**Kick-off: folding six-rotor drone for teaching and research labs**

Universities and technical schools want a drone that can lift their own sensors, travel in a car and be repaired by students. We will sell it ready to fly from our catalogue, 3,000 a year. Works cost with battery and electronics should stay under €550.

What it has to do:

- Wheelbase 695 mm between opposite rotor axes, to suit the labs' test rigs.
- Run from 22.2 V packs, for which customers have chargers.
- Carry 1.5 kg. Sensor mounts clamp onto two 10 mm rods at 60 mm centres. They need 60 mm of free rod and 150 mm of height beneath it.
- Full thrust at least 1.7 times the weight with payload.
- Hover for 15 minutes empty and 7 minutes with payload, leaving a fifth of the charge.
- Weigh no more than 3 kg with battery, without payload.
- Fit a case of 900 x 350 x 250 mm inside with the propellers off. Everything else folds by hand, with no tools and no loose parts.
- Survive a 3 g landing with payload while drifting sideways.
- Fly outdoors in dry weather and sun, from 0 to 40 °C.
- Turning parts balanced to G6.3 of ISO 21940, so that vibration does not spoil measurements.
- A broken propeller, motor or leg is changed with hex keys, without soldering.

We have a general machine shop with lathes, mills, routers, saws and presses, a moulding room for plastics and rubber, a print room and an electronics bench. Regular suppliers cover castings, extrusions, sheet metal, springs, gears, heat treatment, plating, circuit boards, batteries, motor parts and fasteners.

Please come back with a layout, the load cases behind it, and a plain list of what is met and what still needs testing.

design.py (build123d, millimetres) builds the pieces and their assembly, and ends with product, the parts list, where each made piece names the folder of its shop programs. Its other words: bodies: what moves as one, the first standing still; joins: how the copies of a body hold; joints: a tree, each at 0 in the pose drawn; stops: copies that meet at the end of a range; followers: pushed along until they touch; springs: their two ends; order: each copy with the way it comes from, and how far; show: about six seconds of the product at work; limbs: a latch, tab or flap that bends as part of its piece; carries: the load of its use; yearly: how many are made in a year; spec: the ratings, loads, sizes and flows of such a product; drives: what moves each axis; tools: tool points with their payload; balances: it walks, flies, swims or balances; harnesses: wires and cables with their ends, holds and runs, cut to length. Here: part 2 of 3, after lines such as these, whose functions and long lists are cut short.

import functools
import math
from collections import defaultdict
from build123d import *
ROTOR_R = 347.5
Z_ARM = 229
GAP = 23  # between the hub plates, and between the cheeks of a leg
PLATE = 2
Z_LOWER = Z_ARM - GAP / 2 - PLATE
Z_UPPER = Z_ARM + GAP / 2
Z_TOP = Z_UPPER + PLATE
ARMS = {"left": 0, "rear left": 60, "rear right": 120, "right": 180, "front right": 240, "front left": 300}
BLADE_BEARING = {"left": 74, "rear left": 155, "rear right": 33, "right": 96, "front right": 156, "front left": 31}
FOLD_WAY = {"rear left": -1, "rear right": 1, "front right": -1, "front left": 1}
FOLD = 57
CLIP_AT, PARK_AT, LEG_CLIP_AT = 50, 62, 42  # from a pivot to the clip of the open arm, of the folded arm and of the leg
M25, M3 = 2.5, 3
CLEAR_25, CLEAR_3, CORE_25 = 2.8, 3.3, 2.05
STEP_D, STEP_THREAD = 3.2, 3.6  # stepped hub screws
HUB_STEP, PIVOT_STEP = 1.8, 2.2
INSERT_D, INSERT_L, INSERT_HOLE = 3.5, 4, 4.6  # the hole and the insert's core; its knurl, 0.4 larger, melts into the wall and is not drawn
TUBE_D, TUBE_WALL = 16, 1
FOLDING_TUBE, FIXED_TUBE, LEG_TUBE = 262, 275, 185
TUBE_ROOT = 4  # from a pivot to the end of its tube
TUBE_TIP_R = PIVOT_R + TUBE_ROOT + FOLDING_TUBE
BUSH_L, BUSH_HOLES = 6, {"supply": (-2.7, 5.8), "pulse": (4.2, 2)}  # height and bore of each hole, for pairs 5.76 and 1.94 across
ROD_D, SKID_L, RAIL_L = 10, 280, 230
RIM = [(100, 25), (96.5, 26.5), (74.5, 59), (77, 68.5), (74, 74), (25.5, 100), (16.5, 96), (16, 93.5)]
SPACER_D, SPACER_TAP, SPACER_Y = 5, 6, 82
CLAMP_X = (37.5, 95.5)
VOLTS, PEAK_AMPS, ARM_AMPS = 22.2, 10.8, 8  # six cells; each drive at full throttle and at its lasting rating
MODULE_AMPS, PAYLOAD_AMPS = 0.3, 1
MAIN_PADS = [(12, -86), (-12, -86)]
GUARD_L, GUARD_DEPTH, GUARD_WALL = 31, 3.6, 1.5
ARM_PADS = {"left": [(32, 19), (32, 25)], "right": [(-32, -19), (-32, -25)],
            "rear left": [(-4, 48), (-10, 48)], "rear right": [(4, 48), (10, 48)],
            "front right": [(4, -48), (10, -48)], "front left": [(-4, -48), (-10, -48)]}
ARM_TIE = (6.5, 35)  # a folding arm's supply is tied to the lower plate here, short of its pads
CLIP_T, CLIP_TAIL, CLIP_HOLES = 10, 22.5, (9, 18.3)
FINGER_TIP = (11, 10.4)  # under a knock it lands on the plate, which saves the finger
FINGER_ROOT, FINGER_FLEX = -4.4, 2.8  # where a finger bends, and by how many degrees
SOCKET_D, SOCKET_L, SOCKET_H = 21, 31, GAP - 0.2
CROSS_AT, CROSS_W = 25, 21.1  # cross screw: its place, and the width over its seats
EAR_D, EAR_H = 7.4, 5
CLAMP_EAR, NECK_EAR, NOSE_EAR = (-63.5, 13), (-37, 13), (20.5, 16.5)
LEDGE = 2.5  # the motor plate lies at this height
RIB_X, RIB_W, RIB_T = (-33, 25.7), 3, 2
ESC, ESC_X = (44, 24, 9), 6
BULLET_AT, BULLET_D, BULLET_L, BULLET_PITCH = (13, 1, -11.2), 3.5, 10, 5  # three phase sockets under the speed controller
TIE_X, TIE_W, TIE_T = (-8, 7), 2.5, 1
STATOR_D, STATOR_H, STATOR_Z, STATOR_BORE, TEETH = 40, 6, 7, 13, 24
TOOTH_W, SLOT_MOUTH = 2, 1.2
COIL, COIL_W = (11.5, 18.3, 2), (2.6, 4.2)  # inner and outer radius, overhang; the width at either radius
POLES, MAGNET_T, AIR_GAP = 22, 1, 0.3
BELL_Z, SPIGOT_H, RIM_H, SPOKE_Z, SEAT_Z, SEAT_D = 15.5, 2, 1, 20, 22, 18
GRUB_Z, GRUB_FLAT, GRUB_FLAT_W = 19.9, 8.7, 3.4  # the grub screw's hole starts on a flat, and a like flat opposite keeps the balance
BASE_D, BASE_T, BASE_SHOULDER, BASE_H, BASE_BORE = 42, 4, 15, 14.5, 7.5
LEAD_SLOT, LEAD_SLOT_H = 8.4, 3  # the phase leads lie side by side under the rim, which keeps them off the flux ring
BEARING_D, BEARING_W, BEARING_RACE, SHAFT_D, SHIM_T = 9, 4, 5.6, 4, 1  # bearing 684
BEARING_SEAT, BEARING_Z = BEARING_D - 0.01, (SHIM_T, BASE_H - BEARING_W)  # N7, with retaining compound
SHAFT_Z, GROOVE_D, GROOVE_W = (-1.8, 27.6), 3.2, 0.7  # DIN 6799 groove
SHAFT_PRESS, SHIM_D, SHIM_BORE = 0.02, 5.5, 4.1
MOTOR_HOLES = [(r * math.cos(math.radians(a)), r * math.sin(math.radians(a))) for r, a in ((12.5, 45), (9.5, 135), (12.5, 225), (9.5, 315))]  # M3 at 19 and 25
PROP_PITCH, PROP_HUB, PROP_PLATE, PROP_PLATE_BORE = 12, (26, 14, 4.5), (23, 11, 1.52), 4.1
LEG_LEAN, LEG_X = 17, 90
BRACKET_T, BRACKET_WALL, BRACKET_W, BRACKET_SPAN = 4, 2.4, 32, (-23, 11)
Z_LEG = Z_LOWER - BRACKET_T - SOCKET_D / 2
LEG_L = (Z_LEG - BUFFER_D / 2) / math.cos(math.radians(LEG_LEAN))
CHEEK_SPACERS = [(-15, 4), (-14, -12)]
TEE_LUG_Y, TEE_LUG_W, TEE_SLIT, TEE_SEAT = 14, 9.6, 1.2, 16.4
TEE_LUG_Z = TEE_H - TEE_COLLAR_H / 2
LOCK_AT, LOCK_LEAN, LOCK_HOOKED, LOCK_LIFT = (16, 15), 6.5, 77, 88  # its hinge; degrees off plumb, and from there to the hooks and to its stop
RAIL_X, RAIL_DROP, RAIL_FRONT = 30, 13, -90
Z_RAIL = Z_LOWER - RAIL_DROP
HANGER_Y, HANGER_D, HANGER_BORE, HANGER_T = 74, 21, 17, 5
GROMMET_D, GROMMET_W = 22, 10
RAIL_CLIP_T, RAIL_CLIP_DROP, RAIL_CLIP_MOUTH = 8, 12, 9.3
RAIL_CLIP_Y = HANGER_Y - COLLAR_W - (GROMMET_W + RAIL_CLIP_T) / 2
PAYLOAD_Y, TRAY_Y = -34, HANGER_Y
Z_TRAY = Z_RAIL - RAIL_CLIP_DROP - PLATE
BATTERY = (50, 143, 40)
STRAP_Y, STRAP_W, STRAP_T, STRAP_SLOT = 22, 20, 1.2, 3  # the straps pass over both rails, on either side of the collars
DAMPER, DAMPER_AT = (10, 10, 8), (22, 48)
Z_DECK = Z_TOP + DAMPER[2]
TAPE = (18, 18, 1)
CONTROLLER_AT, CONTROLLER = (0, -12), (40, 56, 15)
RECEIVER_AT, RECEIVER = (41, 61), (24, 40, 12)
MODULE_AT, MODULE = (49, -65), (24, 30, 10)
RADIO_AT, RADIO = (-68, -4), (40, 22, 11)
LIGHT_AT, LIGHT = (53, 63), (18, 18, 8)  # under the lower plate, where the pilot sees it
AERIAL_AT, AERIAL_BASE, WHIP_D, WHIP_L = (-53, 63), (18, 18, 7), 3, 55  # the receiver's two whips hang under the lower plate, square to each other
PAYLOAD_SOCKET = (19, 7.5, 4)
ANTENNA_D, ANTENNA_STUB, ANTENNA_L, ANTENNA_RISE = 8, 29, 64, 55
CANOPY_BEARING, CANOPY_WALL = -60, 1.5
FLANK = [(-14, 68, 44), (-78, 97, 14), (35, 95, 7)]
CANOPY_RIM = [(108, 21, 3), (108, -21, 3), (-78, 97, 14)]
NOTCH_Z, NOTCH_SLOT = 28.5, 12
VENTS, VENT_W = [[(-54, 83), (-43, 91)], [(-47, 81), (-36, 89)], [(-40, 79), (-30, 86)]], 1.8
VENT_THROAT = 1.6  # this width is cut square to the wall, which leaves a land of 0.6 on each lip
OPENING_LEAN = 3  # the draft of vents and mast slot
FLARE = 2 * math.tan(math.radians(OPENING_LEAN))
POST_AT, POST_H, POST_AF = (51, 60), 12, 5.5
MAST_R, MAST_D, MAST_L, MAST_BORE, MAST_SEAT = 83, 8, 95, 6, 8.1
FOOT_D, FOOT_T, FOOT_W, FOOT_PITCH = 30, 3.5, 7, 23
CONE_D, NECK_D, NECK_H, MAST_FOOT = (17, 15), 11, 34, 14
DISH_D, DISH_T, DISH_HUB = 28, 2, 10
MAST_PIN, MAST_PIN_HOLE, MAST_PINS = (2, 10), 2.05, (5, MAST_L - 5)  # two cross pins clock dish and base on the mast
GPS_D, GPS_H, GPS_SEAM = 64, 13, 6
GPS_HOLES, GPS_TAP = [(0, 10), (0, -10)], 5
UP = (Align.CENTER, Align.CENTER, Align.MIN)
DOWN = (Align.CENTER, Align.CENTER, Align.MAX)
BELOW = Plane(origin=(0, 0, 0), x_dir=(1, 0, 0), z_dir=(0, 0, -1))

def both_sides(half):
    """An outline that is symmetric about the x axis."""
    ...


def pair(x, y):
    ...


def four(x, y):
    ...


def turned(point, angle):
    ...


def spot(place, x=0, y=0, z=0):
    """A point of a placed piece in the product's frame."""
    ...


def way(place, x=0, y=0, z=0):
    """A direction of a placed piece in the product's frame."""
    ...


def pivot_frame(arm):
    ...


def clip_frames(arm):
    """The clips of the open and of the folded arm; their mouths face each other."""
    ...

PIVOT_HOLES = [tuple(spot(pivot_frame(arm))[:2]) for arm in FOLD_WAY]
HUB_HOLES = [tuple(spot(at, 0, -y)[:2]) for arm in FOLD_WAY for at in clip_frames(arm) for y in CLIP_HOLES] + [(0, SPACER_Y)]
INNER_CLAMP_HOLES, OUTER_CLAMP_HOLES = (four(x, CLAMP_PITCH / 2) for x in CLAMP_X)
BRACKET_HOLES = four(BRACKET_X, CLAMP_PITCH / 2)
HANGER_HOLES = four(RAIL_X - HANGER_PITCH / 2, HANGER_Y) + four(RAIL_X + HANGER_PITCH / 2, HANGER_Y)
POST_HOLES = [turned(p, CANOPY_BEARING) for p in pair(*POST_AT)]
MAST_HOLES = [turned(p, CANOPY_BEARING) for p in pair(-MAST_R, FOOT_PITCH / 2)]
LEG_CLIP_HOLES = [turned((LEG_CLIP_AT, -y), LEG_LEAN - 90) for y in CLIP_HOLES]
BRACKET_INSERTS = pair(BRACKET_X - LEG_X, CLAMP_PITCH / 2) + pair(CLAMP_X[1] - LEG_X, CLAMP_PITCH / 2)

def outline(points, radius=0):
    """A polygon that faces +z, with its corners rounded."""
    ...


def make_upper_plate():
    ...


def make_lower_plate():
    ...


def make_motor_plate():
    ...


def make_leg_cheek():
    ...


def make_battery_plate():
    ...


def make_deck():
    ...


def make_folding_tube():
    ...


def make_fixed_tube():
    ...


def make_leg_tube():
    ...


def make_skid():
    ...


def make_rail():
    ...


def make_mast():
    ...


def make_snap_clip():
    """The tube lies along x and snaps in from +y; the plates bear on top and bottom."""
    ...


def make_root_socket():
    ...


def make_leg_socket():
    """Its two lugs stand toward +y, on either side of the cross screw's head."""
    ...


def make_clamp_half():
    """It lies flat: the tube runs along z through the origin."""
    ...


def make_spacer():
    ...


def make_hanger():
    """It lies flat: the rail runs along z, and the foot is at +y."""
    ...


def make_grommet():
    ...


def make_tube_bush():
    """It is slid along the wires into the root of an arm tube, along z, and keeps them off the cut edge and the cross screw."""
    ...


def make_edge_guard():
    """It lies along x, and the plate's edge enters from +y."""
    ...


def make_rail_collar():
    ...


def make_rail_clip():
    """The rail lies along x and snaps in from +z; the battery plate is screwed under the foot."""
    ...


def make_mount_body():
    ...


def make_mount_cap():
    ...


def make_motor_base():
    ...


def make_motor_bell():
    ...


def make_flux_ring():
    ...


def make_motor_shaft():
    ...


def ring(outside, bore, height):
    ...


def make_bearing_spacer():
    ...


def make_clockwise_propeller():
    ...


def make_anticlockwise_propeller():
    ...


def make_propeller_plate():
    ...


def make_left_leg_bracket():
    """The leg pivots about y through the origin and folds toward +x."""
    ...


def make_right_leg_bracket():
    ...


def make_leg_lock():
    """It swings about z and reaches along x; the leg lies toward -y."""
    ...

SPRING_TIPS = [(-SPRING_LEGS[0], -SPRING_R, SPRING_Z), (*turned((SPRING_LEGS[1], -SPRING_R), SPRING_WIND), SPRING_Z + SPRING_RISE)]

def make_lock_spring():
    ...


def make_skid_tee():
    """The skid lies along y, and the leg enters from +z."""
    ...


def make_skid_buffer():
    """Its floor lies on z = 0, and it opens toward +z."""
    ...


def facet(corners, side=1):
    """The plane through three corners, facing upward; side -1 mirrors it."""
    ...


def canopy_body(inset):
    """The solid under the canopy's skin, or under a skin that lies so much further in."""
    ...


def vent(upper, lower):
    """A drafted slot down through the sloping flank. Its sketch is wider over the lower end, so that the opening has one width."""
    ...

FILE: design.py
def canopy_openings():
    """The vents, the slot for the mast and the two screw holes."""
    with BuildPart() as openings:
        for ends in VENTS:
            add(vent(*ends))
        mirror(about=Plane.XZ)
        with BuildSketch(BELOW.offset(-NOTCH_Z - CANOPY_WALL)):
            SlotCenterPoint((-MAST_R - 20, 0), (-MAST_R, 0), NOTCH_SLOT + 2 * CANOPY_WALL * FLARE)
        extrude(amount=NOTCH_Z, taper=OPENING_LEAN)
        with Locations(*pair(*POST_AT)):
            Cylinder(CLEAR_3 / 2, 60, align=UP)
    return openings.part


def vent_lands(side):
    """The cuts that blunt the vents' lips, from the middle of the wall outward (1) or inward (-1)."""
    wall = facet(FLANK).offset(-CANOPY_WALL / 2)
    with BuildPart() as throats:
        with BuildSketch():
            for upper, lower in VENTS:
                SlotCenterPoint((Vector(upper) + Vector(lower)) / 2, lower, VENT_THROAT)
        extrude(amount=60)
        split(bisect_by=wall, keep=Keep.BOTTOM)
    with BuildPart() as cuts:
        extrude(throats.faces().filter_by(wall), side * CANOPY_WALL)
        mirror(about=Plane.XZ)
    return cuts.part


def make_canopy():
    with BuildPart() as canopy:
        add(canopy_body(0))
        add(canopy_body(CANOPY_WALL), mode=Mode.SUBTRACT)
        split(bisect_by=facet(CANOPY_RIM))
        for cut in (canopy_openings(), vent_lands(1), vent_lands(-1)):
            add(cut, mode=Mode.SUBTRACT)
    return canopy.part


MAST_BASE_SECTION = [(CONE_D[0] / 2, FOOT_T), (CONE_D[1] / 2, NOTCH_Z - CANOPY_WALL), (NECK_D / 2, NOTCH_Z - CANOPY_WALL), (NECK_D / 2, NECK_H - 0.5), (NECK_D / 2 - 0.5, NECK_H)]


def make_mast_base():
    with BuildPart() as base:
        with BuildSketch() as foot:
            Circle(CONE_D[0] / 2 + 0.5)
            for angle in (0, 90):
                SlotOverall(FOOT_D, FOOT_W, rotation=angle)
            fillet(foot.vertices().filter_by(lambda v: math.hypot(v.X, v.Y) < CONE_D[0] / 2 + 1), 3.3)
        extrude(amount=FOOT_T)
        revolve(Plane.XZ * outline([(0, FOOT_T), *MAST_BASE_SECTION, (0, NECK_H)]), Axis.Z)
        with Locations((0, 0, NECK_H)):
            CounterBoreHole(MAST_BORE / 2, MAST_SEAT / 2, NECK_H - MAST_FOOT)
        with PolarLocations(FOOT_PITCH / 2, 4):
            Hole(M25 / 2)
        with Locations(Pos(0, 0, MAST_FOOT + MAST_PINS[0]) * Rot(90, 0, 0)):
            Hole(MAST_PIN_HOLE / 2)
    return base.part


def make_mast_dish():
    """The mast ends on z = 0."""
    with BuildPart() as dish:
        Cylinder(DISH_D / 2, DISH_T, align=UP)
        Cylinder(NECK_D / 2, DISH_HUB, align=DOWN)
        chamfer(dish.edges().sort_by(Axis.Z)[0], 0.5)
        Cylinder(MAST_SEAT / 2, DISH_HUB, align=DOWN, mode=Mode.SUBTRACT)
        Hole(MAST_BORE / 2)
        with Locations(*GPS_HOLES):
            Hole(CLEAR_3 / 2)
        with Locations(Pos(0, 0, MAST_PINS[1] - MAST_L) * Rot(90, 0, 0)):
            Hole(MAST_PIN_HOLE / 2)
    return dish.part


# ---------------------------------------------------------------- bought parts


def make_screw(thread, length, button=False, step=0):
    """ISO 4762, or ISO 7380 with a button head; a hub screw has a locating step under that head."""
    head, height = (1.9 * thread, 0.55 * thread) if button else (2 * thread - 0.5, thread)
    with BuildPart() as screw:
        Cylinder(head / 2, height, align=UP)
        fillet(screw.edges().sort_by(Axis.Z)[-1], 0.8 * height if button else 0.25)
        Cylinder(thread / 2, length, align=DOWN)
        chamfer(screw.edges().sort_by(Axis.Z)[0], 0.3)
        if step:
            Cylinder(STEP_D / 2, step, align=DOWN)
        with BuildSketch(Plane.XY.offset(height)):
            RegularPolygon((thread - (1 if button else 0.5)) / 2, 6, major_radius=False)
        extrude(amount=-0.55 * height, mode=Mode.SUBTRACT)
    return screw.part


def make_grub_screw():
    with BuildPart() as screw:
        Cylinder(M25 / 2, 4, align=DOWN)
        chamfer(screw.edges().sort_by(Axis.Z)[0], 0.3)
        with BuildSketch():
            RegularPolygon(0.65, 6, major_radius=False)
        extrude(amount=-1.5, mode=Mode.SUBTRACT)
    return screw.part


def make_mast_pin():
    with BuildPart() as pin:
        Cylinder(MAST_PIN[0] / 2, MAST_PIN[1], align=UP)
        chamfer(pin.edges().filter_by(GeomType.CIRCLE), 0.2)
    return pin.part


def make_insert():
    with BuildPart() as insert:
        Cylinder(INSERT_D / 2, INSERT_L, align=DOWN)
        Hole(M25 / 2)
    return insert.part


def make_lock_nut():
    with BuildPart() as nut:
        with BuildSketch():
            RegularPolygon(2.5, 6, major_radius=False)
        extrude(amount=2)
        Cylinder(2.3, 2.75, align=UP)
        Hole(M25 / 2)
    return nut.part


def make_canopy_post():
    with BuildPart() as standoff:
        Cylinder(0.59 * POST_AF, POST_H, align=UP)
        chamfer(standoff.edges().filter_by(GeomType.CIRCLE), 0.08 * POST_AF)  # turned ends, which cut the hexagon's corners
        with BuildSketch():
            RegularPolygon(POST_AF / 2, 6, major_radius=False, rotation=30)
        extrude(amount=POST_H, mode=Mode.INTERSECT)
        with Locations((0, 0, 0), (0, 0, POST_H / 2)):
            Cylinder(M3 / 2, POST_H / 2, align=UP, mode=Mode.SUBTRACT)
    return standoff.part


def make_circlip():
    with BuildPart() as clip:
        with BuildSketch():
            Circle(3.5)
            Circle(GROOVE_D / 2, mode=Mode.SUBTRACT)
            add(outline(both_sides([(0, 1.35), (1.2, 1.35), (4, 2)])), mode=Mode.SUBTRACT)
        extrude(amount=0.6)
    return clip.part


def make_stator_core():
    with BuildPart() as core:
        with BuildSketch(Plane.XY.offset(STATOR_Z)):
            Circle(STATOR_D / 2)
            Circle(COIL[1] + 0.4, mode=Mode.SUBTRACT)
            with PolarLocations(STATOR_D / 2, TEETH, 180 / TEETH):
                Rectangle(4, SLOT_MOUTH, mode=Mode.SUBTRACT)
            with PolarLocations(15, TEETH):
                Rectangle(9, TOOTH_W)
            Circle(COIL[0] - 0.4)
            Circle(STATOR_BORE / 2, mode=Mode.SUBTRACT)
        extrude(amount=STATOR_H)
    return core.part


def make_stator_winding():
    inner, outer, overhang = COIL
    with BuildPart() as coil:
        for r, width in zip((inner, outer), COIL_W):
            with BuildSketch(Plane.YZ.offset(r)):
                SlotOverall(STATOR_H + 2 * overhang, width, rotation=90)
        loft()
        Box(STATOR_D, TOOTH_W, STATOR_H, mode=Mode.SUBTRACT)
    with BuildPart() as winding:
        with Locations((0, 0, STATOR_Z + STATOR_H / 2)):
            with PolarLocations(0, TEETH):
                add(coil.part)
        with Locations((0, 0, STATOR_Z - overhang + 0.3)):
            add(ring(2 * inner + 2, 2 * inner - 2, 1.2))  # the links from coil to coil
    return winding.part


def make_magnet_set():
    inner = STATOR_D / 2 + AIR_GAP
    with BuildPart() as magnets:
        with BuildSketch(Plane.XY.offset(STATOR_Z - 0.5)):
            Circle(inner + MAGNET_T)
            Circle(inner, mode=Mode.SUBTRACT)
            with PolarLocations(inner, POLES):
                Rectangle(1.4 * MAGNET_T, 1, mode=Mode.SUBTRACT)
        extrude(amount=STATOR_H + 1)
    return magnets.part


def case(size, corner, edge):
    with BuildPart() as box:
        with BuildSketch():
            RectangleRounded(size[0], size[1], corner)
        extrude(amount=size[2])
        fillet(box.edges().group_by(Axis.Z)[-1], edge)
    return box.part


# Sockets of the cased units: place, bearing of the way out, plug
PLUG_SIZES = {"Dupont 3": (6, 2.6, 7.8), "JST GH 4": (3, 6.4, 4.4), "JST GH 6": (3, 9, 4.4), "JST GH 10": (3, 14, 4.4)}
CONTROLLER_PORTS = {"power": ((20, -16, 6), 0, "JST GH 6"), "receiver": ((20, 2, 6), 0, "JST GH 4"), "radio": ((-20, 2, 6), 180, "JST GH 6"),
                    "gps": ((-20, 18, 6), 180, "JST GH 10"), "light": ((20, 18, 6), 0, "JST GH 4"),
                    **{arm: ((4 * k - 10, 28, 8), 90, "Dupont 3") for k, arm in enumerate(("rear right", "right", "front right", "front left", "left", "rear left"))}}
RECEIVER_PORT, MODULE_PORT = ((0, -20, 6), -90, "JST GH 4"), ((0, 15, 6), 90, "JST GH 6")
RADIO_PORT = ((20, 0, 7), 0, "JST GH 6")


def unit(size, ports):
    with BuildPart() as box:
        add(case(size, 2, 0.8))
        for at, bearing, plug in ports:
            with Locations(Pos(at) * Rot(0, 0, bearing)):
                Box(*PLUG_SIZES[plug], align=(Align.MAX, Align.CENTER, Align.CENTER), mode=Mode.SUBTRACT)
    return box.part


def make_telemetry_radio():
    with BuildPart() as radio:
        add(unit(RADIO, [RADIO_PORT]))
        with Locations(Pos(-RADIO[0] / 2, 0, RADIO[2] / 2) * Rot(0, -90, 0)):
            Cylinder(6.35 / 2, 8, align=UP)  # SMA, 1/4-36
    return radio.part


def make_antenna():
    """Its SMA nut opens toward -z; the whip is hinged toward +x."""
    r, knuckle = ANTENNA_D / 2, ANTENNA_STUB - 3
    with BuildPart() as antenna:
        Cylinder(r, knuckle, align=UP)
        with Locations(Pos(0, 0, knuckle) * Rot(0, ANTENNA_RISE, 0)):
            Sphere(r + 0.3)
            Cone(r, r - 0.7, ANTENNA_L + 3, align=UP)
        fillet(antenna.edges().sort_by(Axis.X)[-1], 2.5)
        Cylinder(6.35 / 2, 5, align=UP, mode=Mode.SUBTRACT)
    return antenna.part


def make_status_light():
    with BuildPart() as light:
        add(unit(LIGHT, []))
        with Locations((0, 0, LIGHT[2] - 1)):
            Sphere(3)
    return light.part


def make_receiver_aerial():
    """Two sleeved whips rise from its base in a vee that leans toward -x."""
    with BuildPart() as aerial:
        add(case(AERIAL_BASE, 2, 0.8))
        for side in (1, -1):
            with Locations(Pos(0, 2 * side, AERIAL_BASE[2] / 2) * Rot(0, -30, 0) * Rot(-45 * side, 0, 0)):
                Cylinder(WHIP_D / 2, WHIP_L, align=UP)
    return aerial.part


def make_satellite_receiver():
    r = GPS_D / 2
    with BuildPart() as disc:
        with BuildSketch(Plane.XZ) as half:
            add(outline([(0, 0), (r - 4, 0), (r, 3), (r, GPS_H - 2), (15, GPS_H - 0.6), (14, GPS_H), (0, GPS_H)]))
            fillet(half.vertices().group_by(Axis.X)[-1], 1.5)
        revolve(axis=Axis.Z)
        extrude(Plane.XY.offset(GPS_H) * outline([(12, -4), (17, 0), (12, 4)]), -2)  # the compass's forward pointer
        with Locations(*[(0, side * (r - 3), GPS_H - 2.4) for side in (1, -1)]):
            Box(3, 9, 3, align=UP, mode=Mode.SUBTRACT)  # lamp windows
        with Locations((0, 0, GPS_SEAM)):
            add(ring(GPS_D + 1, GPS_D - 0.8, 0.4), mode=Mode.SUBTRACT)  # the seam of its two shells
        with Locations(*GPS_HOLES):
            Cylinder(M25 / 2, GPS_TAP, align=UP, mode=Mode.SUBTRACT)
    return disc.part


def make_speed_controller():
    with BuildPart() as esc:
        Box(*ESC, align=DOWN)
        fillet(esc.edges(), 1.5)
        with Locations(Pos(BULLET_AT) * Rot(-90, 0, 0)):
            with GridLocations(BULLET_PITCH, 0, 3, 1):
                add(ring(BULLET_PITCH - 0.2, BULLET_D, BULLET_L))
    return esc.part


def make_cable_tie():
    """Drawn tight round the ribs of the mount and the speed controller."""
    side, low = ESC[1] / 2, -RIB_T - ESC[2]
    with BuildPart() as tie:
        with BuildSketch(Plane.YZ):
            loop = outline([(-side, 0), (-side, low), (side, low), (side, 0)])
            offset(loop, TIE_T)
            add(loop, mode=Mode.SUBTRACT)
        extrude(amount=TIE_W / 2, both=True)
        with Locations((0, side - 3, low - TIE_T / 2)):
            Box(4.7, 5, 3.6, align=DOWN)
    return tie.part


def make_payload_socket():
    """JST RCY: the wires enter at the origin, and the mouth faces -x."""
    with BuildPart() as housing:
        Box(*PAYLOAD_SOCKET, align=(Align.MAX, Align.CENTER, Align.CENTER))
        with Locations((-PAYLOAD_SOCKET[0], 0)):
            Box(12, 5.7, 2.7, mode=Mode.SUBTRACT)
    return housing.part


def make_battery():
    with BuildPart() as pack:
        Box(*BATTERY, align=DOWN)
        fillet(pack.edges(), 3)
        with Locations((0, BATTERY[1] / 2, -BATTERY[2] / 2)):
            Box(19.8, 10, 5.7, mode=Mode.SUBTRACT)  # JST XH 7, for the charger's balancer
    return pack.part


def make_battery_strap():
    """It runs under the battery, up through the slots of the plate and over both rails."""
    side, rail = BATTERY[0] / 2, (RAIL_X, PLATE + RAIL_CLIP_DROP)
    on_rail = [tuple(Vector(rail) + Vector(turned((ROD_D / 2, 0), angle)))[:2] for angle in (-45, 90)]
    half = [(side, -BATTERY[2]), (side, 4 - BATTERY[2]), (side + 1.3, PLATE + 0.3), *on_rail]
    with BuildPart() as strap:
        with BuildSketch(Plane.XZ):
            with BuildSketch(mode=Mode.PRIVATE) as loop:
                add(outline(half + [(-x, z) for x, z in half[::-1]]))
                fillet(loop.vertices().group_by(Axis.Y)[0], 3)
                with Locations(rail, (-rail[0], rail[1])):
                    Circle(ROD_D / 2)
            offset(loop.sketch, STRAP_T)
            add(loop.sketch, mode=Mode.SUBTRACT)
        extrude(amount=STRAP_W / 2, both=True)
    return strap.part


def block(size):
    with BuildPart() as part:
        Box(*size, align=UP)
    return part.part


# ---------------------------------------------------------------- where each copy goes, in the order of assembly

places, bodies = defaultdict(list), defaultdict(list, frame=[])
joins, joints, stops, springs, drives, limbs, followers, harnesses = [], [], [], [], [], [], [], []
FLIP = Rot(180, 0, 0)


class Group:
    """The steps of one sub-assembly, whose pieces belong to one body."""

    def __init__(self, name, body="frame"):
        self.name, self.body, self.steps = name, body, []

    def copy(self, piece, place, body=None):
        places[piece].append(place)
        name = f"{piece}-{len(places[piece])}"
        bodies[body or self.body].append(name)
        return name

    def put_all(self, piece, where, come=(0, 0, 1), travel=35, to=(), body=None, **words):
        """One step. come: the way from which the piece comes, in its own axes; to: the copy that it joins, and how."""
        names = [self.copy(piece, place, body) for place in where]
        self.steps.append({"put": names, **(words or {"from": way(where[0], *come), "travel": travel})})
        joins.extend([name, *to] for name in names if to)
        return names

    def put(self, piece, place, *args, **words):
        return self.put_all(piece, [place], *args, **words)[0]

    def fit(self, other, come=None, travel=60, **words):
        straight = {"from": come, "travel": travel} if come else {}
        self.steps += [{"group": other.name, "steps": other.steps}, {"put": [f"@{other.name}"], **straight, **words}]


def with_inserts(name, body, piece, place, *sides):
    """A moulding with its heat-set inserts, which go in side by side."""
    group = Group(name, body)
    copy = group.put(piece, place)
    for side in sides:
        group.put_all("Insert", [place * at for at in side], travel=8, to=(copy, "press"))  # knurled, and melted in with a hot tip
    return group, copy


def snap_clip(name, colour, place):
    sides = [[Rot(0, flip, 0) * Pos(0, -y, GAP / 2) for y in CLIP_HOLES] for flip in (0, 180)]
    return with_inserts(name, "frame", f"{colour} snap clip", place, *sides)


def spring_fingers(clip, place, pressed_by):
    """The two fingers of a snap clip give way as the tube passes them."""
    for side, finger in ((1, "first"), (-1, "second")):
        name = f"{clip} {finger} finger"
        limbs.append({"name": name, "of": clip, "box": [[-CLIP_T, FINGER_ROOT, min(0, side * GAP)], [CLIP_T, FINGER_TIP[0] + 1, max(0, side * GAP)]],
                      "at": spot(place, 0, FINGER_ROOT, side * TUBE_D / 2), "axis": way(place, side), "range": [0, FINGER_FLEX]})
        followers.append({"joint": name, "between": [name, pressed_by], "toward": -1})


def pin_socket(group, piece, pivot):
    sides = [[Rot(flip, 0, 0) * Pos(0, 0, SOCKET_H / 2)] for flip in (0, 180)]
    fitted, socket = with_inserts(f"{group.name} socket", group.body, piece, pivot, *sides)
    group.fit(fitted, way(pivot, -1), 35)
    group.put("Socket screw", pivot * Pos(CROSS_AT, CROSS_W / 2) * Rot(-90, 0, 0))
    group.put("Lock nut", pivot * Pos(CROSS_AT, -CROSS_W / 2) * Rot(90, 0, 0), travel=8)
    return socket


def colour_of(arm):
    return "Red" if arm.startswith("front") else "Black"


def mount_frame(arm):
    return Rot(0, 0, ARMS[arm]) * Pos(ROTOR_R, 0, Z_ARM)


def tube_root(arm):
    return TUBE_TIP_R - (FOLDING_TUBE if arm in FOLD_WAY else FIXED_TUBE)


def rotor_frame(arm):
    return mount_frame(arm) * Pos(0, 0, LEDGE + PLATE) * Rot(0, 0, BLADE_BEARING[arm] - ARMS[arm])


def clockwise(arm):
    return ARMS[arm] % 120 == 60


def parked(arm):
    """The turn that lays a propeller along its arm."""
    return (ARMS[arm] - BLADE_BEARING[arm] + 90) % 180 - 90


def build_motor(arm, body):
    at, spin, turning = mount_frame(arm) * Pos(0, 0, LEDGE + PLATE), rotor_frame(arm), f"{arm} rotor"
    rotor = Group(turning, turning)
    bell = rotor.put("Motor bell", spin)
    shaft = rotor.put("Motor shaft", spin, to=(bell, "press"))
    rotor.put("Grub screw", spin * Pos(0, (SHAFT_D + SHAFT_PRESS) / 2 + 4, GRUB_Z) * Rot(-90, 0, 0), travel=22)
    flux_ring = rotor.put("Flux ring", spin, (0, 0, -1), to=(bell, "glue"))
    magnets = rotor.put("Magnet set", spin, (0, 0, -1), to=(flux_ring, "glue"))  # once cured, the rotor is spun and balanced to UNBALANCE with epoxy putty under its rim
    motor = Group(f"{arm} motor", body)
    base = motor.put("Motor base", at)
    lower, upper = ([motor.copy("Bearing outer ring", at * Pos(0, 0, z)), motor.copy("Bearing inner ring", at * Pos(0, 0, z), turning)] for z in BEARING_Z)
    for outer_ring, inner_ring in (lower, upper):
        joins.append([outer_ring, base, "press"])
        joins.append([inner_ring, shaft, "press"])
    motor.steps.append({"put": upper, "from": [0, 0, 1], "travel": 10})
    stator = [motor.copy("Stator core", at), motor.copy("Stator winding", at)]
    motor.steps.append({"put": stator, "from": [0, 0, 1], "travel": 15})
    joins.append([stator[0], base, "glue"])
    motor.put("Bearing spacer", at * Pos(0, 0, BASE_H), body=turning)
    motor.fit(rotor, [0, 0, 1], 25)  # a hollow anvil reaches up through the empty lower seat and backs the upper bearing's inner ring
    motor.steps.append({"put": lower, "from": [0, 0, -1], "travel": 10})  # a flat sleeve drives both rings at once, while a collet holds the base by its rim
    motor.put("Bearing spacer", at, (0, 0, -1), body=turning)
    motor.put("Circlip", spin * Pos(0, 0, -0.65), (-1, 0, 0), body=turning)
    motor.put("Motor plate", at * Pos(0, 0, -PLATE), (0, 0, -1))
    motor.put_all("Button screw", [at * Pos(x, y, -PLATE) * FLIP for x, y in MOTOR_HOLES])
    joints.append({"name": turning, "type": "hinge", "on": body, "moves": turning, "at": spot(at), "axis": [0, 0, 1]})
    drives.append({"joint": turning, "by": [stator[0], magnets], "rated": 0.2, "peak": 0.27, "speed": 7300 * 6})  # 0.0251 N m/A at 8 and 10.8 A
    return motor, stator[1]


def build_arm(arm):
    """An arm with its drive; also gives the copies that other steps refer to."""
    at, colour, folds = mount_frame(arm), colour_of(arm), arm in FOLD_WAY
    group = Group(f"{arm} arm", f"{arm} arm" if folds else "frame")
    root = at * Pos(tube_root(arm) - ROTOR_R, 0)
    own = {"tube": group.put("Folding tube" if folds else "Fixed tube", root)}
    ears = [Pos(x, y, -EAR_H) * FLIP for ear in (CLAMP_EAR, NECK_EAR, NOSE_EAR) for x, y in pair(*ear)]
    mount, own["mount"] = with_inserts(f"{arm} mount", group.body, f"{colour} mount body", at, ears)
    group.fit(mount, [0, 0, -1], 30)
    group.put(f"{colour} mount cap", at)
    group.put_all("Pinch screw", [at * Pos(x, y, EAR_H - 1) for x, y in pair(*CLAMP_EAR)])  # 0.12 N m; with the neck screws they clamp cap and body on the tube
    motor, own["winding"] = build_motor(arm, group.body)
    group.fit(motor, [0, 0, 1], 30)
    group.put_all("Mount screw", [at * Pos(x, y, LEDGE + PLATE) for x, y in pair(*NECK_EAR) + pair(*NOSE_EAR)])  # 0.2 N m
    own["esc"] = group.put("Speed controller", at * Pos(ESC_X, 0, -RIB_T), (0, 0, -1))
    for x in TIE_X:
        tie = group.put("Cable tie", at * Pos(x, 0), in_place="tied")
        joins.extend([tie, own[bound], "tie"] for bound in ("mount", "esc"))
    # The controller's leads are drawn through the empty tube; bush and socket are then threaded on over their ends
    own["bush"] = group.put("Tube bush", root * Rot(0, 90, 180), (0, 0, -1), 30, to=(own["tube"], "press"))
    if folds:
        own["socket"] = pin_socket(group, f"{colour} root socket", pivot_frame(arm) * Rot(90 + 90 * FOLD_WAY[arm], 0, 0))
    return group, own


def build_leg(side, bearing):
    at = Rot(0, 0, bearing) * Pos(LEG_X, 0, Z_LEG)
    flat = at * Rot(90, 0, 0)  # x outward, y up, z along the pivot
    pivot = flat * Rot(0, 0, LEG_LEAN - 90)
    foot = at * Rot(0, -LEG_LEAN, 0) * Pos(0, 0, -LEG_L)
    leg = Group(f"{side} leg", f"{side} leg")
    leg_tube = leg.put("Leg tube", pivot * Pos(TUBE_ROOT, 0))
    socket = pin_socket(leg, "Leg socket", pivot)
    lug = Pos(0, TEE_LUG_Y, TEE_LUG_Z)
    fitted, tee = with_inserts(f"{side} tee", leg.body, "Skid tee", foot, [lug * Rot(0, -90, 0) * Pos(0, 0, TEE_LUG_W / 2)])
    leg.fit(fitted, way(pivot, 1), 40)
    joins.append([tee, leg_tube, "clamp"])
    leg.put("Mount screw", foot * lug * Rot(0, 90, 0) * Pos(0, 0, TEE_LUG_W / 2))
    skid = leg.put("Skid", foot * Rot(0, 0, 90) * Pos(-SKID_L / 2, 0), (1, 0, 0), SKID_L / 2 + 30)
    leg.put("Skid screw", foot * Rot(0, 90, 0) * Pos(0, 0, TEE_SEAT / 2))
    leg.put("Lock nut", foot * Rot(0, -90, 0) * Pos(0, 0, TEE_SEAT / 2), travel=8)
    for end in (90, -90):
        leg.put("Skid buffer", foot * Rot(end, 0, 0) * Pos(0, 0, -SKID_L / 2), (0, 0, -1), to=(skid, "press"))

    gear, bracket = with_inserts(f"{side} landing gear", "frame", f"{side.capitalize()} leg bracket", at, [Pos(x, y, Z_LOWER - Z_LEG) for x, y in BRACKET_INSERTS])
    rear, front = (flat * Rot(flip, 0, 0) * Pos(0, 0, GAP / 2 + PLATE) for flip in (180 - bearing, bearing))

    def on(face, holes, lift=0):
        return [Pos(spot(flat, x, y)) * Pos(-flat.position) * face * Pos(0, 0, lift) for x, y in holes]

    yoke, clip = snap_clip(f"{side} yoke", "Red", pivot * Pos(LEG_CLIP_AT, 0))
    yoke.put("Leg cheek", flat * Pos(0, 0, GAP / 2))
    yoke.put_all("Spacer", [flat * Pos(x, y, -GAP / 2) for x, y in CHEEK_SPACERS], (0, 0, -1))
    yoke.put("Leg cheek", flat * Pos(0, 0, -GAP / 2 - PLATE), (0, 0, -1))
    yoke.put_all("Hub screw", on(front, LEG_CLIP_HOLES + CHEEK_SPACERS))
    yoke.put_all("Hub screw", on(rear, LEG_CLIP_HOLES))
    gear.fit(yoke, path=[way(at, 4.2), [0, 0, -50]])
    gear.put_all("Pinch screw", on(rear, CHEEK_SPACERS, BRACKET_WALL))
    axis, fold = way(flat, 0, 0, 1), 90 - LEG_LEAN
    gear.fit(leg, way(pivot * Rot(0, 0, 35), 1), 70, turn={"at": spot(at), "axis": axis, "angle": 35})
    for face in (front, rear):
        gear.put("Pivot screw", face * Pos(0, 0, 0.1), body=leg.body)
    hinge = flat * Pos(*LOCK_AT)
    lever, lock = hinge * Rot(0, 0, LOCK_LEAN - 90), Group(f"{side} leg lock")
    prop = lock.put("Leg lock", lever, body=lock.name)
    spring = lock.put("Lock spring", hinge, (1, 0, 0))
    lock.put("Spacer", hinge * Pos(0, 0, -GAP / 2))
    gear.fit(lock, way(lever, 0, 1), 30)
    for face in (front, rear):
        gear.put_all("Hub screw", on(face, [LOCK_AT]))
    springs.append({"copy": spring, "from": ["frame", spot(hinge, *SPRING_TIPS[0])], "to": [lock.name, spot(hinge, *SPRING_TIPS[1])]})
    name = f"{side} leg fold"
    joints.append({"name": lock.name, "type": "hinge", "on": "frame", "moves": lock.name, "at": spot(hinge), "axis": axis, "range": [0, LOCK_LIFT]})
    joints.append({"name": name, "type": "hinge", "on": "frame", "moves": leg.body, "at": spot(at), "axis": axis, "range": [0, fold],
                   "holds_by": [prop, socket], "after": {lock.name: LOCK_LIFT}, "lifted": True})
    stops.extend([{"joint": name, "at": 0, "between": [leg_tube, clip]}, {"joint": name, "at": fold, "between": [socket, bracket]},
                  {"joint": lock.name, "at": 0, "between": [prop, socket]}, {"joint": lock.name, "at": LOCK_LIFT, "between": [prop, on_arm[side]["tube"]]}])
    spring_fingers(clip, pivot * Pos(LEG_CLIP_AT, 0), leg_tube)
    return gear


def at_height(holes, z, turn=Location()):
    return [Pos(x, y, z) * turn for x, y in holes]


def taped(piece, at, z, onto, turn=Location()):
    """A cased unit on a square of foam tape."""
    tape = craft.put("Foam tape", Pos(*at, z) * turn, to=(onto, "glue"))
    return craft.put(piece, Pos(*at, z) * turn * Pos(0, 0, TAPE[2]), to=(tape, "glue"))


# The hub is built on the underside of the upper plate
craft = Group("craft")
board = craft.put("Upper plate", Pos(0, 0, Z_UPPER))
CANOPY_FRAME = Pos(0, 0, Z_TOP) * Rot(0, 0, CANOPY_BEARING)
MAST_FRAME = CANOPY_FRAME * Pos(-MAST_R, 0)
craft.put_all("Canopy post", at_height(POST_HOLES, Z_TOP))
craft.put_all("Button screw", at_height(POST_HOLES, Z_UPPER, FLIP))
mast_foot = craft.put("Mast base", MAST_FRAME)
craft.put_all("Hub screw", at_height(MAST_HOLES, Z_UPPER, FLIP))
clips = defaultdict(list)
for arm in FOLD_WAY:
    for role, frame in zip(("flight", "parking"), clip_frames(arm)):
        fitted, name = snap_clip(f"{arm} {role} clip", colour_of(arm), frame)
        craft.fit(fitted, [0, 0, -1], 30)
        clips[arm].append(name)
craft.put("Spacer", Pos(0, SPACER_Y, Z_ARM - GAP / 2), (0, 0, -1))
craft.put_all("Hub screw", at_height(HUB_HOLES, Z_TOP))
CLAMP_FRAMES = [Pos(side * x, 0, Z_ARM) * Plane.YZ.location for x in CLAMP_X for side in (1, -1)]
craft.put_all("Clamp bolt", at_height(INNER_CLAMP_HOLES, Z_TOP), travel=40)  # the inner clamps are slid onto these
upper_halves = craft.put_all("Clamp half", CLAMP_FRAMES, (0, -1, 0))
on_arm = {}
for arm in ARMS:
    fitted, on_arm[arm] = build_arm(arm)
    if arm not in FOLD_WAY:
        craft.fit(fitted, [0, 0, -1])
        continue
    centre, axis, name, arm_tube = spot(pivot_frame(arm)), [0, 0, FOLD_WAY[arm]], f"{arm} fold", on_arm[arm]["tube"]
    craft.fit(fitted, [0, 0, -1], turn={"at": centre, "axis": axis, "angle": FOLD / 2})
    joints.insert(0, {"name": name, "type": "hinge", "on": "frame", "moves": fitted.body, "at": centre, "axis": axis, "range": [0, FOLD],
                      "holds_by": [clips[arm][0], arm_tube], "after": {f"{a} rotor": parked(a) for a in (arm, arm.split()[1])}})
    stops.extend({"joint": name, "at": end, "between": [arm_tube, clip]} for end, clip in zip((0, FOLD), clips[arm]))
    for clip, frame in zip(clips[arm], clip_frames(arm)):
        spring_fingers(clip, frame, arm_tube)
craft.put_all("Clamp half", [at * Rot(0, 0, 180) for at in CLAMP_FRAMES], (0, 1, 0))
joins.extend([half, on_arm[arm]["tube"], "clamp"] for half, arm in zip(upper_halves, ("left", "right")))

belly = Group("belly")
lower_plate = belly.put("Lower plate", Pos(0, 0, Z_LOWER))
belly.put("Edge guard", Pos(0, -RIM[-1][1], Z_LOWER + PLATE / 2), (0, -1, 0), 15, to=(lower_plate, "glue"))
grommets = []

for k, frame in enumerate(at_height(four(RAIL_X, HANGER_Y), Z_RAIL, Rot(90, 0, 0)), 1):
    fitted = Group(f"hanger {k}")
    name = fitted.put("Hanger", frame)
    grommets.append(fitted.put("Grommet", frame, travel=12, to=(name, "press")))
    belly.fit(fitted, [0, 0, -1], 30)
belly.fit(build_leg("left", 0), [0, 0, -1], 30)
belly.fit(build_leg("right", 180), [0, 0, -1], 30)
belly.put_all("Hub screw", at_height(HANGER_HOLES + BRACKET_HOLES, Z_LOWER + PLATE))
craft.fit(belly, [0, 0, -1])
craft.put_all("Lock nut", at_height(INNER_CLAMP_HOLES, Z_LOWER, FLIP), travel=12)
craft.put_all("Hub screw", at_height(HUB_HOLES, Z_LOWER, FLIP), travel=8)
for arm, hole in zip(FOLD_WAY, PIVOT_HOLES):
    craft.put("Pivot screw", Pos(*hole, Z_LOWER - 0.1) * FLIP, body=f"{arm} arm")
    craft.put("Pivot screw", Pos(*hole, Z_TOP + 0.1), body=f"{arm} arm")
craft.put_all("Clamp screw", at_height(OUTER_CLAMP_HOLES, Z_TOP))

# Rails and battery plate
COLLAR_FRAMES = [Pos(x, HANGER_Y, Z_RAIL) * Rot(side, 0, 0) * Pos(0, 0, GROMMET_W / 2) for x in (RAIL_X, -RAIL_X) for side in (90, -90)]
collars = craft.put_all("Rail collar", COLLAR_FRAMES, (0, -1, 0))  # held against the grommets while the rails go through
rails = craft.put_all("Rail", [Pos(x, RAIL_FRONT, Z_RAIL) * Rot(0, 0, 90) for x in (RAIL_X, -RAIL_X)], (1, 0, 0), 200)
for fittings, how in ((grommets, "press"), (collars, "glue")):
    joins.extend([fitting, rails[k // 2], how] for k, fitting in enumerate(fittings))
tray = Group("battery tray")
battery_plate = tray.put("Battery plate", Pos(0, TRAY_Y, Z_TRAY))
for k, frame in enumerate(Pos(0, TRAY_Y) * at for at in at_height(four(RAIL_X, RAIL_CLIP_Y), Z_RAIL, Rot(0, 0, 90))):
    fitted, name = with_inserts(f"rail clip {k + 1}", "frame", "Rail clip", frame, [Pos(0, 0, -RAIL_CLIP_DROP) * FLIP])
    tray.fit(fitted, [0, 0, 1], 20)
    joins.append([name, rails[k // 2], "snap"])
tray.put_all("Hub screw", [Pos(0, TRAY_Y) * at for at in at_height(four(RAIL_X, RAIL_CLIP_Y), Z_TRAY, FLIP)])
craft.fit(tray, [0, 0, -1], 40)
SOCKET_FRAME = Pos(56, -16, Z_LOWER - TAPE[2] - PAYLOAD_SOCKET[2] / 2) * Rot(0, 0, -65)
socket_tape = craft.put("Foam tape", SOCKET_FRAME * Pos(-PAYLOAD_SOCKET[0] / 2, 0, PAYLOAD_SOCKET[2] / 2), (0, 0, -1), to=(lower_plate, "glue"))
payload_socket = craft.put("Payload socket", SOCKET_FRAME, (0, 0, -1), to=(socket_tape, "glue"))

# Avionics
dampers = craft.put_all("Deck damper", at_height(four(*DAMPER_AT), Z_TOP), to=(board, "glue"))
deck = craft.put("Deck", Pos(0, 0, Z_DECK))
joins.extend([deck, damper, "glue"] for damper in dampers)
controller = taped("Flight controller", CONTROLLER_AT, Z_DECK + PLATE, deck)
receiver = taped("Receiver", RECEIVER_AT, Z_TOP, board)
power_module = taped("Power module", MODULE_AT, Z_TOP, board)
status_light = taped("Status light", LIGHT_AT, Z_LOWER, lower_plate, FLIP)
aerial = taped("Receiver aerial", AERIAL_AT, Z_LOWER, lower_plate, FLIP)
radio = taped("Telemetry radio", RADIO_AT, Z_TOP, board)
craft.put("Antenna", Pos(RADIO_AT[0] - RADIO[0] / 2 - 3, RADIO_AT[1], Z_TOP + TAPE[2] + RADIO[2] / 2) * Rot(0, -90, 0))
DISH_FRAME = MAST_FRAME * Pos(0, 0, MAST_FOOT + MAST_L)
mast = craft.put("Mast", MAST_FRAME * Pos(0, 0, MAST_FOOT) * Rot(0, -90, 0), (1, 0, 0), to=(mast_foot, "glue"))
GPS_FRAME = DISH_FRAME * Pos(0, 0, DISH_T)
head = Group("mast head")
dish = head.put("Mast dish", DISH_FRAME, to=(mast, "glue"))
gps = head.put("Satellite receiver", GPS_FRAME)
head.put_all("Hub screw", [DISH_FRAME * at for at in at_height(GPS_HOLES, 0, FLIP)])
craft.fit(head, [0, 0, 1], 20)
for z, seat in zip(MAST_PINS, (mast_foot, dish)):
    craft.put("Mast pin", MAST_FRAME * Pos(0, MAST_PIN[1] / 2, MAST_FOOT + z) * Rot(90, 0, 0), travel=16, to=(seat, "glue"))

# Canopy, propellers and battery come last
craft.put("Canopy", CANOPY_FRAME, path=[[0, 0, 45], way(CANOPY_FRAME, 80), [0, 0, 90]])
craft.put_all("Button screw", at_height(POST_HOLES, Z_TOP + POST_H + CANOPY_WALL))
for arm in ARMS:
    seat = rotor_frame(arm) * Pos(0, 0, SEAT_Z)
    craft.put("Clockwise propeller" if clockwise(arm) else "Anticlockwise propeller", seat, body=f"{arm} rotor")
    craft.put("Propeller plate", seat * Pos(0, 0, PROP_HUB[2]), body=f"{arm} rotor")
    craft.put_all("Propeller screw", [seat * Pos(x, 0, PROP_HUB[2] + PROP_PLATE[2]) for x in (PROP_PITCH / 2, -PROP_PITCH / 2)], body=f"{arm} rotor")
battery = craft.put("Battery", Pos(0, TRAY_Y, Z_TRAY), (0, 0, -1))
for y in (STRAP_Y, -STRAP_Y):
    strap = craft.put("Battery strap", Pos(0, TRAY_Y + y, Z_TRAY), in_place="threaded")
    joins.extend([strap, bound, "tie"] for bound in (battery, battery_plate, *rails))


# ---------------------------------------------------------------- wiring
# PACK and VBAT, 22.2 V: battery (100 A), XT90 pair (pulling it cuts all power), 0.25 milliohm shunt, planes of the upper plate.
#   11 A in hover, 22 A with the payload, 49.3 A with all drives at their lasting rating, 66 A at full throttle.
#   The flight controller is set to bring this down to 45 A after 5 seconds, which the XT90 pair may carry continuously.
#   As on any multirotor, no fuse or cut-off lies in this path: the flight controller watches voltage and current, limits the throttle, and lands.
#   Six 30 A speed controllers take up to 10.8 A each, through a pair inside each tube; three plugged phases go on to each motor, which then lifts 13 N.
#   Phases V and W are crossed on the three clockwise motors.
#   The power module takes 0.3 A, and the payload lead 1 A, behind a 3 A fuse on the upper plate.
# +5V, 0.6 A: from the fused power module to the flight controller, which feeds receiver, radio, status light and satellite receiver.
# Each speed controller takes its pulse from one output of the flight controller; the safety switch in the satellite receiver blocks these pulses.


def end(copy, plug, place, **words):
    """An end whose wires leave along the x axis of place, side by side along its y axis."""
    return {"on": copy, "by": plug, "at": spot(place), "out": way(place, 1), "row": way(place, 0, 1), **words}


def port(copy, socket, **words):
    at, bearing, plug = socket
    return end(copy, plug, places[copy.rsplit("-", 1)[0]][0] * Pos(at) * Rot(0, 0, bearing), **words)


def pads(number, out=-1, **words):
    return {"board": board, "ref": f"J{number}", "out": [0, 0, out], **words}


def supply(size, amps, plus="VBAT"):
    return [(plus, f"{size} red silicone", amps), ("GND", f"{size} black silicone", amps)]


def lead(name, after, first, last, route, wires, holds=None, pins=None, **words):
    """A harness of one run, wired pin to pin, or to the given pins of its last end."""
    harnesses.append({"name": name, "after": after, "ends": {"a": first, "b": last}, "holds": holds or {}, "runs": [{"via": ["a", *route, "b"], **words}],
                      "wires": [[net, f"a.{pin}", f"b.{pins[pin - 1] if pins else pin}", *rest] for pin, (net, *rest) in enumerate(wires, 1)]})


def through_tube(arm, z):
    """From the mount to the root of a tube, passing the cross screw at the height z."""
    stations = [(TUBE_TIP_R + 7, z / 2 - 1), (TUBE_TIP_R - 15, z), (tube_root(arm) + 60, z), (tube_root(arm) + CROSS_AT - TUBE_ROOT, z)]
    length = round(ROTOR_R + ESC_X - ESC[0] / 2 - tube_root(arm) - BUSH_L / 2)
    return [length, *(spot(Rot(0, 0, ARMS[arm]), r, 0, Z_ARM + height) for r, height in stations), "root"]


def root_hold(arm, hole):
    turn = Rot(0, 0, ARMS[arm])
    return {"root": {"by": on_arm[arm]["bush"], "at": spot(turn, tube_root(arm) + BUSH_L / 2, 0, Z_ARM + BUSH_HOLES[hole][0]), "along": way(turn, -1), "after": on_arm[arm]["bush"]}}


def in_hub(arm, points):
    """A way that is given for an arm on the left, mirrored for its twin on the right."""
    return [[x if "left" in arm else -x, y, z] for x, y, z in points]


SUPPLY_WAYS = {"left": [[21, 4, 224], [19, 15, 223], [29, 22, 227]], "right": [[-21, -4, 224], [-19, -15, 223], [-29, -22, 227]],
               "rear left": [[12, 22, 221], [0, 16, 217]], "rear right": [[-12, 20, 228], [0, 13, 227]],
               "front left": [[12, -20, 228], [0, -13, 227]], "front right": [[-12, -22, 221], [0, -16, 217]]}
PULSE_WAYS = {"rear": [(14, 25, 235), (10, 18, 242), (10, 27, 247)], "side": [(18, 2, 236), (7, 12, 245)], "front": [(12, -21, 236), (3, 0, 245)]}
SUPPLY_L, PULSE_L = {"rear": 70, "side": 60, "front": 70}, {"rear": 90, "side": 100, "front": 118}
FREE_PHASES = 72, [(19, -23, -15), (15, -30, -20), (5, -30, -16), (0, -27, -3), (0, -25, 5)]
TUCKED_PHASES = 52, [(19, -20, -13), (14, -26, -11), (5, -28, -7), (0, -28, 0), (0, -24, 6)]

for number, arm in enumerate(ARM_PADS, 5):
    at, esc, row = mount_frame(arm), on_arm[arm]["esc"], arm.split()[0] if arm in FOLD_WAY else "side"
    tail = at * Pos(ESC_X - ESC[0] / 2, 0, -RIB_T) * Rot(0, 0, 180)
    route, holds = [*through_tube(arm, -4.2), SUPPLY_L[row], *SUPPLY_WAYS[arm]], root_hold(arm, "supply")
    if arm in FOLD_WAY:
        x, y = map(math.copysign, ARM_TIE, ARM_PADS[arm][0])
        holds["tie"] = {"tie": lower_plate, "at": [x, y, Z_LOWER + PLATE + 3], "along": [0, y, 0], "after": "@belly"}
        route += ["tie", 30]
    lead(f"{arm} supply", esc, end(esc, "lead", tail * Pos(0, 0, -5.5), pitch=3), pads(number, after=f"@{arm} arm"), route, supply("AWG16", ARM_AMPS), holds)
    x = CONTROLLER_PORTS[arm][0][0]
    lead(f"{arm} pulse", esc, end(esc, "lead", tail * Pos(0, 0, -2), pitch=1),
         port(controller, CONTROLLER_PORTS[arm], row=[0, 0, 1], after=controller, fitted_in_place=True, keyed="numbered sleeves"),  # upright, ground on top
         [*through_tube(arm, 4), PULSE_L[row], *in_hub(arm, PULSE_WAYS[row]), [x, 37, 247], [x, 45, 253], [x, 39, 261]],
         [("PWM", "AWG26 white flex", 0.01), ("GND", "AWG26 black flex", 0.01)], root_hold(arm, "pulse"), pins=(1, 3), cover="twisted")  # the middle pin of a servo plug, +5V, stays empty
    length, loop = FREE_PHASES if row == "rear" else TUCKED_PHASES
    lead(f"{arm} phases", esc, end(esc, "bullet", at * Pos(ESC_X, 0, -RIB_T) * Pos(BULLET_AT) * Rot(0, 0, -90), pitch=BULLET_PITCH),
         end(on_arm[arm]["winding"], "lead", at * Pos(0, -13, LEDGE + PLATE + LEAD_SLOT_H / 2) * Rot(0, 0, -90), pitch=2.4),
         [length, *(spot(at, *point) for point in loop)], [(phase, "AWG18 black silicone", ARM_AMPS * 0.8) for phase in "UVW"],
         pins=(1, 3, 2) if clockwise(arm) else (1, 2, 3), dressed=row != "rear")

PLUG_FRAME = Plane(origin=(59, -70, 157), x_dir=(18, 29, 22), z_dir=(0, -22, 29)).location  # where the two halves of the XT90 meet
MAIN_AMPS = len(ARMS) * ARM_AMPS + MODULE_AMPS + PAYLOAD_AMPS
XT90 = {"by": "XT90", "at": spot(PLUG_FRAME), "row": way(PLUG_FRAME, 0, 1)}
# The main lead and the payload lead are soldered to the bare, preheated board
harnesses.append({
    "name": "Main lead", "after": board,
    "ends": {"plus": pads(1), "minus": pads(2), "plug": {**XT90, "out": way(PLUG_FRAME, -1), "mates": "Battery lead.b", "after": battery}},
    "holds": {f"{pole} tie": {"tie": lower_plate, "at": [x, -RIM[-1][1] - GUARD_WALL - 3.6, Z_LOWER + PLATE / 2], "along": [0, -0.4, -1], "after": "@belly"}
              for pole, (x, _) in zip(("plus", "minus"), MAIN_PADS)},
    "runs": [{"via": ["plus", 29, "plus tie"], "cover": "red shrink"}, ["plus tie", 126, [4, -110, 197], [2, -118, 177], [24, -112, 152], "plug"],
             {"via": ["minus", 29, "minus tie"], "cover": "shrink"}, ["minus tie", 124, [-9, -106, 195], [0, -112, 172], [22, -108, 146], "plug"]],
    "wires": [["PACK", "plus.1", "plug.1", "AWG10 red silicone", MAIN_AMPS], ["GND", "minus.1", "plug.2", "AWG10 black silicone", MAIN_AMPS]]})
lead("Battery lead", battery, end(battery, "lead", Pos(BATTERY[0] / 2, TRAY_Y - BATTERY[1] / 2 + 8, Z_TRAY - 12) * Rot(-90, 0, 0), pitch=6),
     {**XT90, "out": way(PLUG_FRAME, 1), "mates": "Main lead.plug"},
     [100, [46, 2, 180], [58, -20, 188], [72, -38, 182]], supply("AWG10", MAIN_AMPS, "PACK"))
lead("Payload lead", board, pads(4), end(payload_socket, "lead", SOCKET_FRAME, pitch=2.5, after=payload_socket),
     [53, [30, -22, 230], [20, -22, 224], [21, -24, 213], "plate", 187,
      [80, -50, 202], [104, -57, 199], [122, -60, 200], [124, -71, 202], [112, -68, 203], [88, -41, 204], [63, -29, 211]],
     supply("AWG22", PAYLOAD_AMPS, "PAYLOAD"), holds={"plate": {"by": "tape", "on": lower_plate, "at": [40, -33, Z_LOWER - 1.8], "along": [2, -1, 0], "after": "@belly"}}, dressed=True)

Z_PORT = Z_DECK + PLATE + TAPE[2] + 6
FIVE, GROUND = ("+5V", "AWG28 red", 0.3), ("GND", "AWG28 black", 0.3)


def signals(*nets):
    return [(net, "AWG28 black", 0.01) for net in nets]


MODULE_FRAME = Pos(*MODULE_AT, Z_TOP + 8)
lead("Module lead", power_module, pads(3, 1), end(power_module, "lead", MODULE_FRAME * Pos(MODULE[0] / 2, 5), pitch=2), [14], supply("AWG22", MODULE_AMPS))
lead("Shunt lead", power_module, pads(11, 1), end(power_module, "lead", MODULE_FRAME * Pos(-MODULE[0] / 2, 0) * Rot(0, 0, 180), pitch=2),
     [20], [("PACK", "AWG22 yellow silicone", 0.01), ("VBAT", "AWG22 white silicone", 0.01)])
lead("Power cable", power_module, port(power_module, MODULE_PORT), port(controller, CONTROLLER_PORTS["power"]),
     [45, [44, -32, Z_PORT - 5]], [FIVE, FIVE, *signals("SCL", "SDA"), GROUND, GROUND])
lead("Receiver cable", receiver, port(receiver, RECEIVER_PORT), port(controller, CONTROLLER_PORTS["receiver"], keyed="label"),
     [68, [45, 22, Z_PORT - 5], [44, -2, Z_PORT]], [FIVE, *signals("SBUS", "RSSI"), GROUND], cover="twisted")
lead("Light cable", status_light, end(status_light, "lead", Pos(*LIGHT_AT, Z_LOWER - 3) * Pos(-LIGHT[0] / 2, -4) * Rot(0, 0, 180)),
     port(controller, CONTROLLER_PORTS["light"], keyed="label"),
     [92, [22, 61, 212], [9, 66, 214], [7, 67, 230], [9, 66, 248], [20, 56, Z_PORT - 4], "deck", 52, [36, 14, Z_PORT]], [FIVE, *signals("SCL", "SDA"), GROUND],
     holds={"deck": {"by": "tape", "on": deck, "at": [24, 47, Z_DECK + PLATE + 1.6], "along": [0.4, -1, 0]}}, cover="braid")
harnesses.append({
    "name": "Aerial leads", "after": aerial,
    "ends": {"a": end(aerial, "lead", Pos(*AERIAL_AT, Z_LOWER - 2.6) * Pos(AERIAL_BASE[0] / 2, -4)),
             "b": end(receiver, "lead", Pos(*RECEIVER_AT, Z_TOP + 6) * Pos(-RECEIVER[0] / 2, 12) * Rot(0, 0, 180))},
    "runs": [{"via": ["a", 105, [-22, 61, 212], [-9, 67, 214], [-6, 70, 230], [0, 72, 246], "b"], "cover": "sleeve"}],
    "cables": [{"kind": "coax", "d": 1.13, "from": "a", "to": "b"}] * 2})
lead("Radio cable", radio, port(radio, RADIO_PORT, keyed="label"), port(controller, CONTROLLER_PORTS["radio"], keyed="label"),
     [25], [FIVE, *signals("RX>TX", "TX>RX", "RTS>CTS", "CTS>RTS"), GROUND], cover="twisted")
BEHIND_MAST = -MAST_D / 2 - 2
lead("Satellite cable", "@mast head", end(gps, "lead", GPS_FRAME * Pos(-20, 0) * Rot(0, 90, 0)), port(controller, CONTROLLER_PORTS["gps"]),
     [34, "upper", 33, "lower", 140, spot(MAST_FRAME, -12, 0, NOTCH_Z), spot(MAST_FRAME, -8, -12, 11), [-52, 45, Z_PORT - 6], [-42, 12, Z_PORT]],
     [FIVE, *signals("RX>TX", "TX>RX", "SCL", "SDA", "SAFETY", "LAMP", "+3V3", "BUZZER"), GROUND],
     holds={name: {"tie": mast, "at": spot(MAST_FRAME, BEHIND_MAST, 0, z), "along": [0, 0, -1]} for name, z in (("upper", 84), ("lower", 52))}, cover="braid")


if __name__ == "__main__":

    def copies(piece, shape):
        return [place * shape for place in places[piece]]

    assembly = Compound(children=[
        *copies("Upper plate", make_upper_plate()),  # Upper plate
        *copies("Lower plate", make_lower_plate()),  # Lower plate
        *copies("Red snap clip", make_snap_clip()),  # Red snap clip
        *copies("Black snap clip", make_snap_clip()),  # Black snap clip
        *copies("Red root socket", make_root_socket()),  # Red root socket
        *copies("Black root socket", make_root_socket()),  # Black root socket
        *copies("Clamp half", make_clamp_half()),  # Clamp half
        *copies("Spacer", make_spacer()),  # Spacer
        *copies("Folding tube", make_folding_tube()),  # Folding tube
        *copies("Fixed tube", make_fixed_tube()),  # Fixed tube
        *copies("Tube bush", make_tube_bush()),  # Tube bush
        *copies("Red mount body", make_mount_body()),  # Red mount body
        *copies("Black mount body", make_mount_body()),  # Black mount body
        *copies("Red mount cap", make_mount_cap()),  # Red mount cap
        *copies("Black mount cap", make_mount_cap()),  # Black mount cap
        *copies("Motor plate", make_motor_plate()),  # Motor plate
        *copies("Motor base", make_motor_base()),  # Motor base
        *copies("Motor bell", make_motor_bell()),  # Motor bell
        *copies("Flux ring", make_flux_ring()),  # Flux ring
        *copies("Motor shaft", make_motor_shaft()),  # Motor shaft
        *copies("Bearing spacer", make_bearing_spacer()),  # Bearing spacer
        *copies("Clockwise propeller", make_clockwise_propeller()),  # Clockwise propeller
        *copies("Anticlockwise propeller", make_anticlockwise_propeller()),  # Anticlockwise propeller
        *copies("Propeller plate", make_propeller_plate()),  # Propeller plate
        *copies("Left leg bracket", make_left_leg_bracket()),  # Left leg bracket
        *copies("Right leg bracket", make_right_leg_bracket()),  # Right leg bracket
        *copies("Leg cheek", make_leg_cheek()),  # Leg cheek
        *copies("Leg socket", make_leg_socket()),  # Leg socket
        *copies("Leg lock", make_leg_lock()),  # Leg lock
        *copies("Lock spring", make_lock_spring()),  # Lock spring
        *copies("Leg tube", make_leg_tube()),  # Leg tube
        *copies("Skid tee", make_skid_tee()),  # Skid tee
        *copies("Skid", make_skid()),  # Skid
        *copies("Skid buffer", make_skid_buffer()),  # Skid buffer
        *copies("Hanger", make_hanger()),  # Hanger
        *copies("Grommet", make_grommet()),  # Grommet
        *copies("Rail", make_rail()),  # Rail
        *copies("Rail collar", make_rail_collar()),  # Rail collar
        *copies("Edge guard", make_edge_guard()),  # Edge guard
        *copies("Rail clip", make_rail_clip()),  # Rail clip
        *copies("Battery plate", make_battery_plate()),  # Battery plate
        *copies("Deck", make_deck()),  # Deck
        *copies("Canopy", make_canopy()),  # Canopy
        *copies("Mast base", make_mast_base()),  # Mast base
        *copies("Mast", make_mast()),  # Mast
        *copies("Mast dish", make_mast_dish()),  # Mast dish
        *copies("Stator core", make_stator_core()),  # Stator core
        *copies("Stator winding", make_stator_winding()),  # Stator winding
        *copies("Magnet set", make_magnet_set()),  # Magnet set
        *copies("Circlip", make_circlip()),  # Circlip
        *copies("Grub screw", make_grub_screw()),  # Grub screw
        *copies("Speed controller", make_speed_controller()),  # Speed controller
        *copies("Cable tie", make_cable_tie()),  # Cable tie
        *copies("Battery", make_battery()),  # Battery
        *copies("Battery strap", make_battery_strap()),  # Battery strap
        *copies("Payload socket", make_payload_socket()),  # Payload socket
        *copies("Telemetry radio", make_telemetry_radio()),  # Telemetry radio
        *copies("Antenna", make_antenna()),  # Antenna
        *copies("Receiver aerial", make_receiver_aerial()),  # Receiver aerial
        *copies("Mast pin", make_mast_pin()),  # Mast pin
        *copies("Status light", make_status_light()),  # Status light
        *copies("Satellite receiver", make_satellite_receiver()),  # Satellite receiver
        *copies("Canopy post", make_canopy_post()),  # Canopy post
        *copies("Lock nut", make_lock_nut()),  # Lock nut
        *copies("Flight controller", unit(CONTROLLER, CONTROLLER_PORTS.values())),  # Flight controller
        *copies("Receiver", unit(RECEIVER, [RECEIVER_PORT])),  # Receiver
        *copies("Power module", unit(MODULE, [MODULE_PORT])),  # Power module
        *copies("Foam tape", block(TAPE)),  # Foam tape
        *copies("Deck damper", block(DAMPER)),  # Deck damper
        *copies("Bearing outer ring", ring(BEARING_D, BEARING_RACE + 0.2, BEARING_W)),  # Bearing outer ring
        *copies("Bearing inner ring", ring(BEARING_RACE, SHAFT_D, BEARING_W)),  # Bearing inner ring
        *copies("Insert", make_insert()),  # Insert
        *copies("Hub screw", make_screw(M25, HUB_STEP + STEP_THREAD, True, HUB_STEP)),  # Hub screw
        *copies("Pivot screw", make_screw(M25, PIVOT_STEP + STEP_THREAD, True, PIVOT_STEP)),  # Pivot screw
        *copies("Pinch screw", make_screw(M25, 8, True)),  # Pinch screw
        *copies("Mount screw", make_screw(M25, 10, True)),  # Mount screw
        *copies("Skid screw", make_screw(M25, 20, True)),  # Skid screw
        *copies("Socket screw", make_screw(M25, 25, True)),  # Socket screw
        *copies("Clamp screw", make_screw(M25, 30)),  # Clamp screw
        *copies("Clamp bolt", make_screw(M25, 35)),  # Clamp bolt
        *copies("Button screw", make_screw(M3, 6, True)),  # Button screw
        *copies("Propeller screw", make_screw(M3, 12, True)),  # Propeller screw
    ])
